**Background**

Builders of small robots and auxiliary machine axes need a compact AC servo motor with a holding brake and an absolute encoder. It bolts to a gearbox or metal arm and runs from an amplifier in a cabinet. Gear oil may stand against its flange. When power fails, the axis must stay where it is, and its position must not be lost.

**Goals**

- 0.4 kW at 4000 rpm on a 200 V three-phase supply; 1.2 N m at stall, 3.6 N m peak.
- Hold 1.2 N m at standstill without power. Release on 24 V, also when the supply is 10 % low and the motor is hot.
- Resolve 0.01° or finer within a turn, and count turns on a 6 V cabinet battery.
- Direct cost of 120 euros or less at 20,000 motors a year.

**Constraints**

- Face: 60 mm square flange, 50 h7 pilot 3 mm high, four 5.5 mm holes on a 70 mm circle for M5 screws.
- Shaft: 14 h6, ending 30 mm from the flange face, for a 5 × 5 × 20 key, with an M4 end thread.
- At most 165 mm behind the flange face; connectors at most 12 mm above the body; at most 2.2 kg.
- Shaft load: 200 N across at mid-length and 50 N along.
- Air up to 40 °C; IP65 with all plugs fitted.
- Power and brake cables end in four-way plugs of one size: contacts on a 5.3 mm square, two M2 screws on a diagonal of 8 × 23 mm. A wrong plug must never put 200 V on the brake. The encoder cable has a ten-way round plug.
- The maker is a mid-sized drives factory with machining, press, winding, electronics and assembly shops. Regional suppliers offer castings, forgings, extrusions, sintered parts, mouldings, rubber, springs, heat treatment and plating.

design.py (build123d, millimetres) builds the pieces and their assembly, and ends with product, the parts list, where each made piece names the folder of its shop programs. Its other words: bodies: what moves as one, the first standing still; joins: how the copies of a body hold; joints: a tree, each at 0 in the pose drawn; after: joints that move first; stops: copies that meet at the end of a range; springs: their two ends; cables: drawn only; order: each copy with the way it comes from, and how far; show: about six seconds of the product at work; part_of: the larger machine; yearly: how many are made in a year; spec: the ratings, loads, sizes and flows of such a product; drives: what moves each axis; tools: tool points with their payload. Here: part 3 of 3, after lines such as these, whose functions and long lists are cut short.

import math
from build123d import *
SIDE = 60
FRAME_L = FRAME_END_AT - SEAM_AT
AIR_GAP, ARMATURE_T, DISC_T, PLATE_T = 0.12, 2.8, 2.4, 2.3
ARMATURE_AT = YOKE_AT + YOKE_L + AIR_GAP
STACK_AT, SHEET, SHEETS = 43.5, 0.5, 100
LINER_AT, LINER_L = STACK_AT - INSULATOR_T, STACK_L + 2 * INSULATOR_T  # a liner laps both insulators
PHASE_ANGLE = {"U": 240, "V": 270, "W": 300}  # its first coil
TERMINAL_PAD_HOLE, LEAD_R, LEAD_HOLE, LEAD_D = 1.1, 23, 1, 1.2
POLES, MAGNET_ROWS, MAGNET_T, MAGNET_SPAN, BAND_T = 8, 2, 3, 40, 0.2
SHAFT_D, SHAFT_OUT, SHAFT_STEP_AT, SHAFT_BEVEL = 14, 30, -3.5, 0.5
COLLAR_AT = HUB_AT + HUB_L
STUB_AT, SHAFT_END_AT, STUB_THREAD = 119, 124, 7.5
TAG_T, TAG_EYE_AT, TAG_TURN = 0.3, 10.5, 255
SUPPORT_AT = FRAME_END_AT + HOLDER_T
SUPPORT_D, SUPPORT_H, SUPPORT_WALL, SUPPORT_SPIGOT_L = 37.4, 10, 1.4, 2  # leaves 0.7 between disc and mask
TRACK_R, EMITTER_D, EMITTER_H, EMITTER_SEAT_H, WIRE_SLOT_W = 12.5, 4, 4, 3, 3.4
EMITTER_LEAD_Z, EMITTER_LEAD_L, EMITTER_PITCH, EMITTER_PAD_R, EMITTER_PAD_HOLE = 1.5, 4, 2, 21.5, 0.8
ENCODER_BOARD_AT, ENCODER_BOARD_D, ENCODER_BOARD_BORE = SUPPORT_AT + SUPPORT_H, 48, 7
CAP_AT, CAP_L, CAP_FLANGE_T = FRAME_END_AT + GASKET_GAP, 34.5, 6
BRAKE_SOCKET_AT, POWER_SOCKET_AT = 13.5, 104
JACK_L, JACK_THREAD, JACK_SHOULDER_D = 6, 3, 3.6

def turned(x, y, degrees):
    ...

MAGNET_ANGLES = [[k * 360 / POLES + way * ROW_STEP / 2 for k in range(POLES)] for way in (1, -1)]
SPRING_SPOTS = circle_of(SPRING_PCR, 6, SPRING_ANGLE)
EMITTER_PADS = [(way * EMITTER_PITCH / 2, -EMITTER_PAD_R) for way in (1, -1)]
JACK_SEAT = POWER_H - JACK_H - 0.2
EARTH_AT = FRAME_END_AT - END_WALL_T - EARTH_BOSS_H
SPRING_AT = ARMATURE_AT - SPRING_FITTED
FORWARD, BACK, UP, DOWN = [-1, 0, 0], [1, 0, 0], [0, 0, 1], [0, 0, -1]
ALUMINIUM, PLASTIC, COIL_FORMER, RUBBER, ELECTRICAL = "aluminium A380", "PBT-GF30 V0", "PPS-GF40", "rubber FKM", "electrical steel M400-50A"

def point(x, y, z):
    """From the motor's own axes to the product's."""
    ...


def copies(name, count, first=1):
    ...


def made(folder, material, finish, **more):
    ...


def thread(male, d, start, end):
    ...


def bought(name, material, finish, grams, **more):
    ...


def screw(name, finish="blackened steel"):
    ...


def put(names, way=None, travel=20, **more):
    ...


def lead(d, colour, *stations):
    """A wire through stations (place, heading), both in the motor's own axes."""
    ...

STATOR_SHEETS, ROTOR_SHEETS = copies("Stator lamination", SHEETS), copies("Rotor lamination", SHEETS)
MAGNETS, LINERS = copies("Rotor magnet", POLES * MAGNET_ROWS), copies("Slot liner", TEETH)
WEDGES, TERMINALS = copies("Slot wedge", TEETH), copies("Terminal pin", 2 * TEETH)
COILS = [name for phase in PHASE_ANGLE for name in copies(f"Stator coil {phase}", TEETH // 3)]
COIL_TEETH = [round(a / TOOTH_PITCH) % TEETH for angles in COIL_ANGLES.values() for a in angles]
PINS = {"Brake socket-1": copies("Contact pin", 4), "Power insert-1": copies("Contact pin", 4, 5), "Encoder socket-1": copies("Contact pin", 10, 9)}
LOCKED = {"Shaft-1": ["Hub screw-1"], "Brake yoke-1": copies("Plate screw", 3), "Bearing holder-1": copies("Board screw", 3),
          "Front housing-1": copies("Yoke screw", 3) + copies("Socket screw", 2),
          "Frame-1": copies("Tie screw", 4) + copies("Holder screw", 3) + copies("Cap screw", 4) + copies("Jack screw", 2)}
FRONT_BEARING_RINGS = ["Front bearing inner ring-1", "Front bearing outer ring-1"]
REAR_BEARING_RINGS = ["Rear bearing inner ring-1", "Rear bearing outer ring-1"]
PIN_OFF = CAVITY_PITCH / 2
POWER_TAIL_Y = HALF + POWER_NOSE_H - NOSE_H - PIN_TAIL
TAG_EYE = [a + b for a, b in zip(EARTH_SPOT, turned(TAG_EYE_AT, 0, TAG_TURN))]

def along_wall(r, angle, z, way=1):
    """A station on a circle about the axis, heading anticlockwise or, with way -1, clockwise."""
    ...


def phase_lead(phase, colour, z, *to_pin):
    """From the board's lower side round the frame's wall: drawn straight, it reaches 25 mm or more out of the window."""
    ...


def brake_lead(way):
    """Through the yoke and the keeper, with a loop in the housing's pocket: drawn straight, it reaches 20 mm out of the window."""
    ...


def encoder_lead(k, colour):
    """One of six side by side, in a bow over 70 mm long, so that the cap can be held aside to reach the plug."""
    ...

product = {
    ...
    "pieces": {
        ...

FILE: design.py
        "Cap": made("cap", PLASTIC, "#f0343c plastic"),
        "Cap gasket": made("cap_gasket", RUBBER, "black rubber"),
        "Stator lamination": made("stator_lamination", ELECTRICAL, "steel"),
        # Liners and wedges are polyester film faced with aramid paper, class F
        "Slot liner": made("slot_liner", "PET", "white plastic", flexible=True),
        "Slot wedge": made("slot_wedge", "PET", "white plastic"),
        "End insulator": made("end_insulator", COIL_FORMER, "black plastic"),
        "Connection board": made("connection_board", "FR4", "green"),
        "Shaft": made("shaft", "steel C45", "bright steel"),
        "Rotor lamination": made("rotor_lamination", ELECTRICAL, "steel"),
        "Balance ring": made("balance_ring", "brass C360", "brass"),
        "Bearing keeper": made("bearing_keeper", "stainless steel 304", "stainless steel"),
        "Brake yoke": made("brake_yoke", "mild steel S235", "zinc steel"),
        "Brake bobbin": made("brake_bobbin", COIL_FORMER, "black plastic"),
        "Brake spring": made("brake_spring", "stainless steel 304", "stainless steel"),
        "Brake spacer": made("brake_spacer", "stainless steel 303", "stainless steel"),
        "Armature": made("armature", "steel DC01", "phosphated steel"),
        "Friction disc": made("friction_disc", "bakelite", "brown plastic"),  # phenolic holding-brake lining, static friction 0.4 or more on steel
        "Brake plate": made("brake_plate", "steel DC01", "phosphated steel"),
        "Brake hub": made("brake_hub", "steel C45", "steel"),
        "Encoder support": made("encoder_support", PLASTIC, "black plastic"),
        "Disc hub": made("disc_hub", "aluminium 6061-T6", "aluminium"),
        "Encoder board": made("encoder_board", "FR4", "green"),  # all its parts, drawn or not, are rated for 105 C
        "Brake socket": made("brake_socket", PLASTIC, "#4a4f57 plastic"),
        "Power socket": made("power_socket", PLASTIC, "black plastic"),
        "Power insert": made("power_insert", PLASTIC, "#5d636b plastic"),
        "Encoder socket": made("encoder_socket", PLASTIC, "#26282c plastic"),
        "Dust cap": made("dust_cap", "TPE", "#26282c plastic"),
        "Socket gasket": made("socket_gasket", RUBBER, "black rubber"),
        "Plug seal": made("plug_seal", RUBBER, "black rubber"),
        "Jack screw": made("jack_screw", "brass C260", "nickel", threads=[thread(True, 2.5, [0, 0, -JACK_SEAT - 0.5], [0, 0, -JACK_L])]),
        "Contact pin": made("contact_pin", "brass C260", "tin"),
        **{f"Stator coil {phase}": bought("enamelled copper winding wire 0.53, class 180, 42 turns, 200 V 2.7 A", "copper", "copper", 10.4) for phase in PHASE_ANGLE},
        "Terminal pin": bought("bobbin terminal pin 0.7 x 6.5, barbed foot, tinned", "phosphor bronze", "tinned", 0.02),
        "Potting": bought("epoxy potting resin, mineral-filled, class F, 1 W/mK", "epoxy resin", "#3a3632 plastic", 32),
        "Brake coil": bought("enamelled copper winding wire 0.2, class 180, 1080 turns in layers, coil 24 V 9 W", "copper", "copper", 32),
        "Lead sleeve": bought("insulating sleeve, silicone on glass braid, bore 2.5, 6 long", "silicone", "white plastic", 0.03),
        "Rotor magnet": bought("NdFeB N42SH arc magnet R11.8 x 3 x 25, 40 degrees", "neodymium", "nickel", 5.2),
        "Magnet band": bought("aramid roving in epoxy, wound 0.2 thick", "aramid", "#c9a227 plastic", 1.3, flexible=True),  # limp as wound, stiff once cured
        "Front bearing inner ring": bought("ball bearing 6002-2RZ C3, 15 x 32 x 9", "bearing steel", "bright steel", 8),
        "Front bearing outer ring": bought("ball bearing 6002-2RZ C3, 15 x 32 x 9", "bearing steel", "bright steel", 22),
        "Rear bearing inner ring": bought("ball bearing 6000-2RZ C3, 10 x 26 x 8", "bearing steel", "bright steel", 5),
        "Rear bearing outer ring": bought("ball bearing 6000-2RZ C3, 10 x 26 x 8", "bearing steel", "bright steel", 14),
        "Shaft seal": bought("rotary shaft seal 15 x 25 x 4, type A, fkm", "rubber", "black rubber", 2.6),
        "Circlip": bought("shaft circlip DIN 471 15 x 1, groove 14.3 x 1.1", "spring steel", "blackened spring steel", 0.718),
        "Wave washer": bought("wave spring washer for bearing 6000, 25.6 x 21.4 x 0.4, 70 N", "spring steel", "bright steel", 0.49, flexible=True),
        "Seam O-ring": {"bought": "ORING 54x1", "material": RUBBER},
        "Socket O-ring": {"bought": "ORING 13x1.5"},
        "Hub key": bought("parallel key DIN6885 A 3 x 3 x 6, steel C45", "steel C45", "bright steel", 0.38),
        "Shaft key": bought("parallel key DIN6885 AB 5 x 5 x 20, steel C45", "steel C45", "bright steel", 3.8),
        "Tape": bought("crepe paper masking tape 18 mm", "paper", "#f4f1dc paint", 0.1, flexible=True),
        "Heat sign": bought("hot-surface warning label ISO 7010 W017, 25 mm, self-adhesive polyester, to 120 C", "PET", "#f7c600 plastic", 0.04, flexible=True),
        "Code disc": bought("encoder code disc, chrome on glass, three vernier tracks 128/127/120, 32 x 10 x 1", "glass", "clear", 1.8),
        "Slit mask": bought("encoder reticle, chrome on glass, 5 x 4 x 0.3", "glass", "clear", 0.02),
        "Turn magnet": bought("ring magnet 12 x 8 x 3, magnetised across, neodymium N35SH", "neodymium magnet", "nickel", 1.41),
        "Emitter": bought("infrared LED 850 nm with collimating lens, 20 mA at 105 C", "plastic", "clear", 0.2),
        "Photo sensor": bought("optical encoder sensor, three vernier tracks, 16 bit over SPI, clear SO-8, 3.3 V, to 105 C", "plastic", "black plastic", 0.1),
        "Encoder header": bought("latched board header, pitch 1.25, 6 ways, to 105 C", "PA6", "white plastic", 0.25),
        "Encoder plug": bought("latched plug for board header, pitch 1.25, 6 ways, to 105 C", "PA6", "white plastic", 0.15),
        "Earth tag": bought("solder tag M3, straight", "brass, tinned", "tinned", 0.105),
        "Lock washer": bought("spring lock washer M3, DIN 127 B, 3.1 x 6.2 x 0.8", "zinc steel", "zinc steel", 0.114),
        "Plug insert": screw("INSERT M2x4", "nickel"),
        "Tie screw": screw("ISO4762 M3x35"),
        "Yoke screw": screw("ISO7380 M3x22"),
        "Plate screw": screw("ISO7380 M3x12"),
        "Hub screw": screw("ISO7380 M3x8"),
        "Holder screw": screw("ISO4762 M2.5x8"),
        "Cap screw": screw("ISO4762 M2.5x10"),
        "Board screw": screw("ISO4762 M2x14"),
        "Socket screw": screw("ISO7045 M2.5x10", "nickel"),
        "Earth screw": screw("ISO7045 M3x6", "zinc steel"),
        "Tapping screw": screw("TAPPING 2.2x8"),
    },
    "bodies": {  # the friction disc also floats along its hub's teeth, by up to the air gap
        "stator": ["Front housing-1", "Frame-1"],
        "rotor": ["Shaft-1", "Brake hub-1", "Hub key-1", "Friction disc-1", *ROTOR_SHEETS, *MAGNETS, "Magnet band-1", "Balance ring-1", "Circlip-1",
                  "Front bearing inner ring-1", "Rear bearing inner ring-1", "Disc hub-1", "Turn magnet-1", "Code disc-1", "Hub screw-1"],
        "armature": ["Armature-1"],
    },
    "joins": [
        # Both stacks are bonded by the varnish on their sheets
        *[[a, b, "glue"] for stack in (STATOR_SHEETS, ROTOR_SHEETS) for a, b in zip(stack, stack[1:])],
        *[[sheet, "Frame-1", "press"] for sheet in STATOR_SHEETS],  # shrunk in
        *[[pin, "End insulator-2", "press"] for pin in TERMINALS],
        *[[coil, pin, "solder"] for coil, tooth in zip(COILS, COIL_TEETH) for pin in TERMINALS[2 * tooth:2 * tooth + 2]],
        *[[pin, "Connection board-1", "solder"] for pin in TERMINALS],
        # The potting resin bonds all that it wets
        *[[liner, STATOR_SHEETS[0], "glue"] for liner in LINERS],  # it holds a liner to every sheet
        ["End insulator-1", STATOR_SHEETS[0], "glue"], ["End insulator-2", STATOR_SHEETS[-1], "glue"],
        *[[coil, end, "glue"] for coil in COILS for end in copies("End insulator", 2)],
        *[[part, "Potting-1", "glue"] for part in ("Frame-1", "Connection board-1", *copies("End insulator", 2), *COILS, *WEDGES)],
        # A magnet's torque goes through 200 mm2 of epoxy on the fifty sheets under it; only its ends and the band are listed
        *[[a, b, "glue"] for a, b in zip(MAGNETS, MAGNETS[POLES:] + POLES * ["Balance ring-1"])],
        *[[magnet, "Magnet band-1", "glue"] for magnet in MAGNETS],
        # Retaining compound holds the ring, and takes all play out of the keyed core and hub
        *[[part, "Shaft-1", "glue"] for part in (*ROTOR_SHEETS, "Balance ring-1", "Brake hub-1")],
        # Thread-locking compound
        *[[name, nut, "glue"] for nut, names in LOCKED.items() for name in names],
        *[[part, "Shaft-1", "press"] for part in ("Front bearing inner ring-1", "Rear bearing inner ring-1")],
        ["Circlip-1", "Shaft-1", "snap"],
        ["Shaft seal-1", "Front housing-1", "press"],
        ["Brake coil-1", "Brake bobbin-1", "glue"], ["Brake bobbin-1", "Brake yoke-1", "glue"], ["Lead sleeve-1", "Brake yoke-1", "glue"],
        ["Code disc-1", "Disc hub-1", "glue"], ["Turn magnet-1", "Disc hub-1", "glue"],
        ["Emitter-1", "Encoder support-1", "glue"], ["Slit mask-1", "Photo sensor-1", "glue"],
        ["Photo sensor-1", "Encoder board-1", "solder"], ["Encoder header-1", "Encoder board-1", "solder"],
        ["Encoder plug-1", "Encoder header-1", "press"],  # it latches, as sold
        *[[body, pin, "overmould"] for body, pins in PINS.items() for pin in pins],
        ["Power insert-1", "Power socket-1", "weld"],  # ultrasonic, all round the lip
        *[[insert, "Brake socket-1", "press"] for insert in copies("Plug insert", 2)],  # knurled, and melted in
        ["Plug seal-1", "Brake socket-1", "glue"], ["Plug seal-2", "Power socket-1", "glue"],
        ["Dust cap-1", "Encoder socket-1", "press"],
        ["Tape-1", "Frame-1", "glue"], ["Tape-1", "Shaft key-1", "glue"],
        *[[sign, "Frame-1", "glue"] for sign in copies("Heat sign", 2)],
    ],
    "joints": [
        # The brake's coil draws the armature in; the springs push it back
        {"name": "brake", "type": "slide", "on": "stator", "moves": "armature", "at": point(0, 0, ARMATURE_AT), "axis": FORWARD, "range": [0, AIR_GAP]},
        {"name": "shaft", "type": "hinge", "on": "stator", "moves": "rotor", "at": point(0, 0, 0), "axis": FORWARD, "after": {"brake": AIR_GAP}},
    ],
    "stops": [{"joint": "brake", "at": 0, "between": ["Armature-1", "Friction disc-1"]}, {"joint": "brake", "at": AIR_GAP, "between": ["Armature-1", "Brake yoke-1"]}],
    "springs": [{"copy": name, "from": ["stator", point(*s, SPRING_AT)], "to": ["armature", point(*s, ARMATURE_AT)]} for name, s in zip(copies("Brake spring", 6), SPRING_SPOTS)],
    "drives": [
        # All coils and magnets drive; rated is the stall torque, which falls to 0.95 N m at 4000 rpm
        {"joint": "shaft", "by": ["Stator coil U-1", "Rotor magnet-1"], "rated": 1.2, "peak": 3.6, "speed": 4000 * 6, "brake": True},
    ],
    "tools": [{"on": "Shaft-1", "at": point(0, 0, -SHAFT_OUT / 2), "payload_kg": 20}],

    # Rails, all from the amplifier in its cabinet, which holds their fuses and the brake's suppressor; its emergency stop cuts the first two:
    #   200 V three-phase, 2.7 A, 8.5 A peak: power socket, three AWG 22 leads, connection board, twelve coils in star; a fourth lead earths the frame
    #   24 V, 0.39 A cold and 0.28 A hot, from the brake relay: brake socket, two leads, brake coil
    #   5 V, 0.1 A, and a 6 V back-up battery, 10 uA: encoder socket, six leads with the RS-485 pair and shield, encoder board; two leads go on to the emitter
    # All leads have fluoropolymer insulation. They are soldered to their socket and sleeved outside the motor, and their slack is then laid in as drawn
    "cables": [
        brake_lead(1), brake_lead(-1),
        phase_lead("U", "red", 108.8, along_wall(LEAD_R - 1, 445, 108.4), ((-PIN_OFF, POWER_TAIL_Y, POWER_SOCKET_AT + PIN_OFF), (-0.6, 0.7, -0.4))),
        phase_lead("V", "white", 107.5, ((PIN_OFF, POWER_TAIL_Y, POWER_SOCKET_AT + PIN_OFF), (-0.8, 0.6, 0))),
        phase_lead("W", "black", 106.2, along_wall(LEAD_R + 0.6, 430, 103.4), ((PIN_OFF, POWER_TAIL_Y, POWER_SOCKET_AT - PIN_OFF), (-0.7, 0.3, -0.6))),
        lead(LEAD_D, "green", ((*TAG_EYE, EARTH_AT - TAG_T), (0.1, -1, -0.7)), along_wall(17, 181, 107.2),
             ((*turned(20.9, 0, 192), 105), (*turned(0.85, 0, 180), -0.55)), *[along_wall(LEAD_R + 0.8, angle, 102.8, -1) for angle in (180, 146, 112)],
             ((-PIN_OFF, POWER_TAIL_Y, POWER_SOCKET_AT - PIN_OFF), (0.7, 0.3, -0.6))),
        *[encoder_lead(k, colour) for k, colour in enumerate(("red", "black", "blue", "white", "orange", "green"))],
        *[lead(0.6, colour, ((x, -TRACK_R - EMITTER_LEAD_L, SUPPORT_AT + SUPPORT_WALL + EMITTER_LEAD_Z), (0, -1, 0)), ((x, y, ENCODER_BOARD_AT), (0, 0, 1)))
          for colour, (x, y) in zip(("red", "black"), EMITTER_PADS)],
    ],
    "order": [
        {"group": "rear insulator", "steps": [put("End insulator-2"), put(TERMINALS, BACK, 10)]},
        {"group": "stator", "steps": [
            put(STATOR_SHEETS[0]), *[put(sheet, BACK, 5) for sheet in STATOR_SHEETS[1:]],
            put(LINERS, BACK, LINER_L + 2), put("End insulator-1", FORWARD, 10), put("@rear insulator", BACK, 10),
            put(COILS, in_place="wound"), put(WEDGES, FORWARD, LINER_L + 10), put("Connection board-1", BACK, 10)]},
        {"group": "power insert", "steps": [put(PINS["Power insert-1"]), put("Power insert-1", UP, 15)]},
        {"group": "power socket", "steps": [put("Power socket-1"), put("@power insert", DOWN, 10), put("Plug seal-2", UP, 10), put("Socket gasket-2", DOWN, 10)]},
        {"group": "holder", "steps": [put("Bearing holder-1"), put("Wave washer-1", FORWARD, 15)]},  # the bore centres the washer, and grease keeps it there
        {"group": "frame", "steps": [
            put("Frame-1"), put("Earth tag-1", FORWARD, FRAME_L), put("Lock washer-1", FORWARD, FRAME_L), put("Earth screw-1", FORWARD, FRAME_L + 5),
            put("@stator", FORWARD, FRAME_L), put("Potting-1", in_place="poured"),
            put("@power socket", UP, 10), put(copies("Jack screw", 2), UP, 15),  # the leads are then laid along the wall, through the holder's open seat
            put("@holder", BACK, 25), put(copies("Holder screw", 3), BACK, 15)]},
        {"group": "brake coil", "steps": [put("Brake bobbin-1"), put("Brake coil-1", in_place="wound")]},
        {"group": "brake", "steps": [
            put("Brake yoke-1"), put("Lead sleeve-1", FORWARD, 10), put("@brake coil", BACK, 15), put(copies("Brake spring", 6), BACK, 15), put(copies("Brake spacer", 3), BACK, 10),
            put("Armature-1", BACK, 10), put("Friction disc-1", BACK, 10), put("Brake plate-1", BACK, 10), put(copies("Plate screw", 3), BACK, 15)]},
        {"group": "rotor", "steps": [
            put("Shaft-1"), *[put(sheet, BACK, SHAFT_END_AT - STACK_AT - k * SHEET + 2) for k, sheet in enumerate(ROTOR_SHEETS)], put("Balance ring-1", BACK, 35),
            *[put(magnet, [0, *turned(1, 0, a)], 10) for magnet, a in zip(MAGNETS, sum(MAGNET_ANGLES, []))], put("Magnet band-1", in_place="wound"),
            put("Hub key-1", [0, -1, 0], 10), put("Brake hub-1", FORWARD, COLLAR_AT + SHAFT_OUT + 2), put(REAR_BEARING_RINGS, BACK, 25),
            put("@brake", FORWARD, 72),  # with its coil on, it is turned until the disc drops over the hub's teeth: in view, and under no press
            put("Bearing keeper-1", FORWARD, 48),  # guide pins in the yoke's three holes centre it until the screws go in
            put(FRONT_BEARING_RINGS, FORWARD, 45), put("Circlip-1", FORWARD, 36)]},
        {"group": "brake socket", "steps": [
            put(PINS["Brake socket-1"]), put("Brake socket-1", UP, 15), put(copies("Plug insert", 2), UP, 10), put("Plug seal-1", UP, 10), put("Socket gasket-1", DOWN, 10)]},
        {"group": "encoder socket", "steps": [put(PINS["Encoder socket-1"]), put("Encoder socket-1", UP, 15), put("Socket O-ring-1", DOWN, 10)]},
        # The encoder socket comes with its leads and plug, which pass through the cap's hole
        {"group": "cap", "steps": [put("Cap-1"), put("@encoder socket", UP, 10), put(copies("Tapping screw", 4), UP, 12)]},
        {"group": "disc hub", "steps": [put("Disc hub-1"), put("Turn magnet-1", FORWARD, 10)]},
        {"group": "encoder board", "steps": [put("Encoder board-1"), put("Photo sensor-1", FORWARD, 10), put("Encoder header-1", BACK, 10), put("Slit mask-1", FORWARD, 10)]},
        put("Front housing-1"), put("@rotor", BACK, 72), put(copies("Yoke screw", 3), BACK, 125), put("Shaft seal-1", FORWARD, 35),
        put("@brake socket", UP, 10), put(copies("Socket screw", 2), UP, 15), put("Seam O-ring-1", BACK, 100),
        put("@frame", BACK, 100),  # along a guide rod that passes the holder's bore and grips the shaft's stub, so that the magnets stay off the teeth
        put(copies("Tie screw", 4), FORWARD, 45),
        put("Encoder support-1", BACK, 12), put("Emitter-1", BACK, 12), put("@disc hub", BACK, 12), put("Hub screw-1", BACK, 12),
        put("Code disc-1", BACK, 12),  # centred on the turning shaft before its glue sets
        put("@encoder board", BACK, 10), put(copies("Board screw", 3), BACK, 18), put("Cap gasket-1", BACK, 25),
        put("Encoder plug-1", BACK, 10),  # while the cap is held aside on its leads
        put("@cap", BACK, 25), put(copies("Cap screw", 4), BACK, 45), put("Dust cap-1", UP, 12),
        put("Heat sign-1", [0, 1, 0], 10), put("Heat sign-2", [0, -1, 0], 10),
        put("Shaft key-1", UP, 10), put("Tape-1", UP, 10),
    ],
    "show": [
        {"move": {"brake": AIR_GAP}, "seconds": 0.4},
        {"move": {"shaft": 1080}, "seconds": 2.4},
        {"move": {"shaft": 990}, "seconds": 0.6},
        {"move": {"shaft": 900}, "seconds": 0.6},
        {"move": {"shaft": 0}, "seconds": 2},
        {"move": {"brake": 0}, "seconds": 0.4},
    ],
    "spec": {
        "size": [SHAFT_OUT + CAP_AT + CAP_L, SIDE, None], "grams": 1900, "volts": 200, "watts": 400, "ip": 65,
        "mates": [["Front housing-1", "PCD 70"], ["Shaft-1", "M4"]],
        "loads": [{"on": "Shaft-1", "newtons": 200, "way": DOWN, "at": point(0, 0, -SHAFT_OUT / 2)}, {"on": "Shaft-1", "newtons": 50, "way": BACK, "at": point(0, 0, -SHAFT_OUT)},
                  {"joint": "shaft", "newton_metres": 3.6}],
    },
}
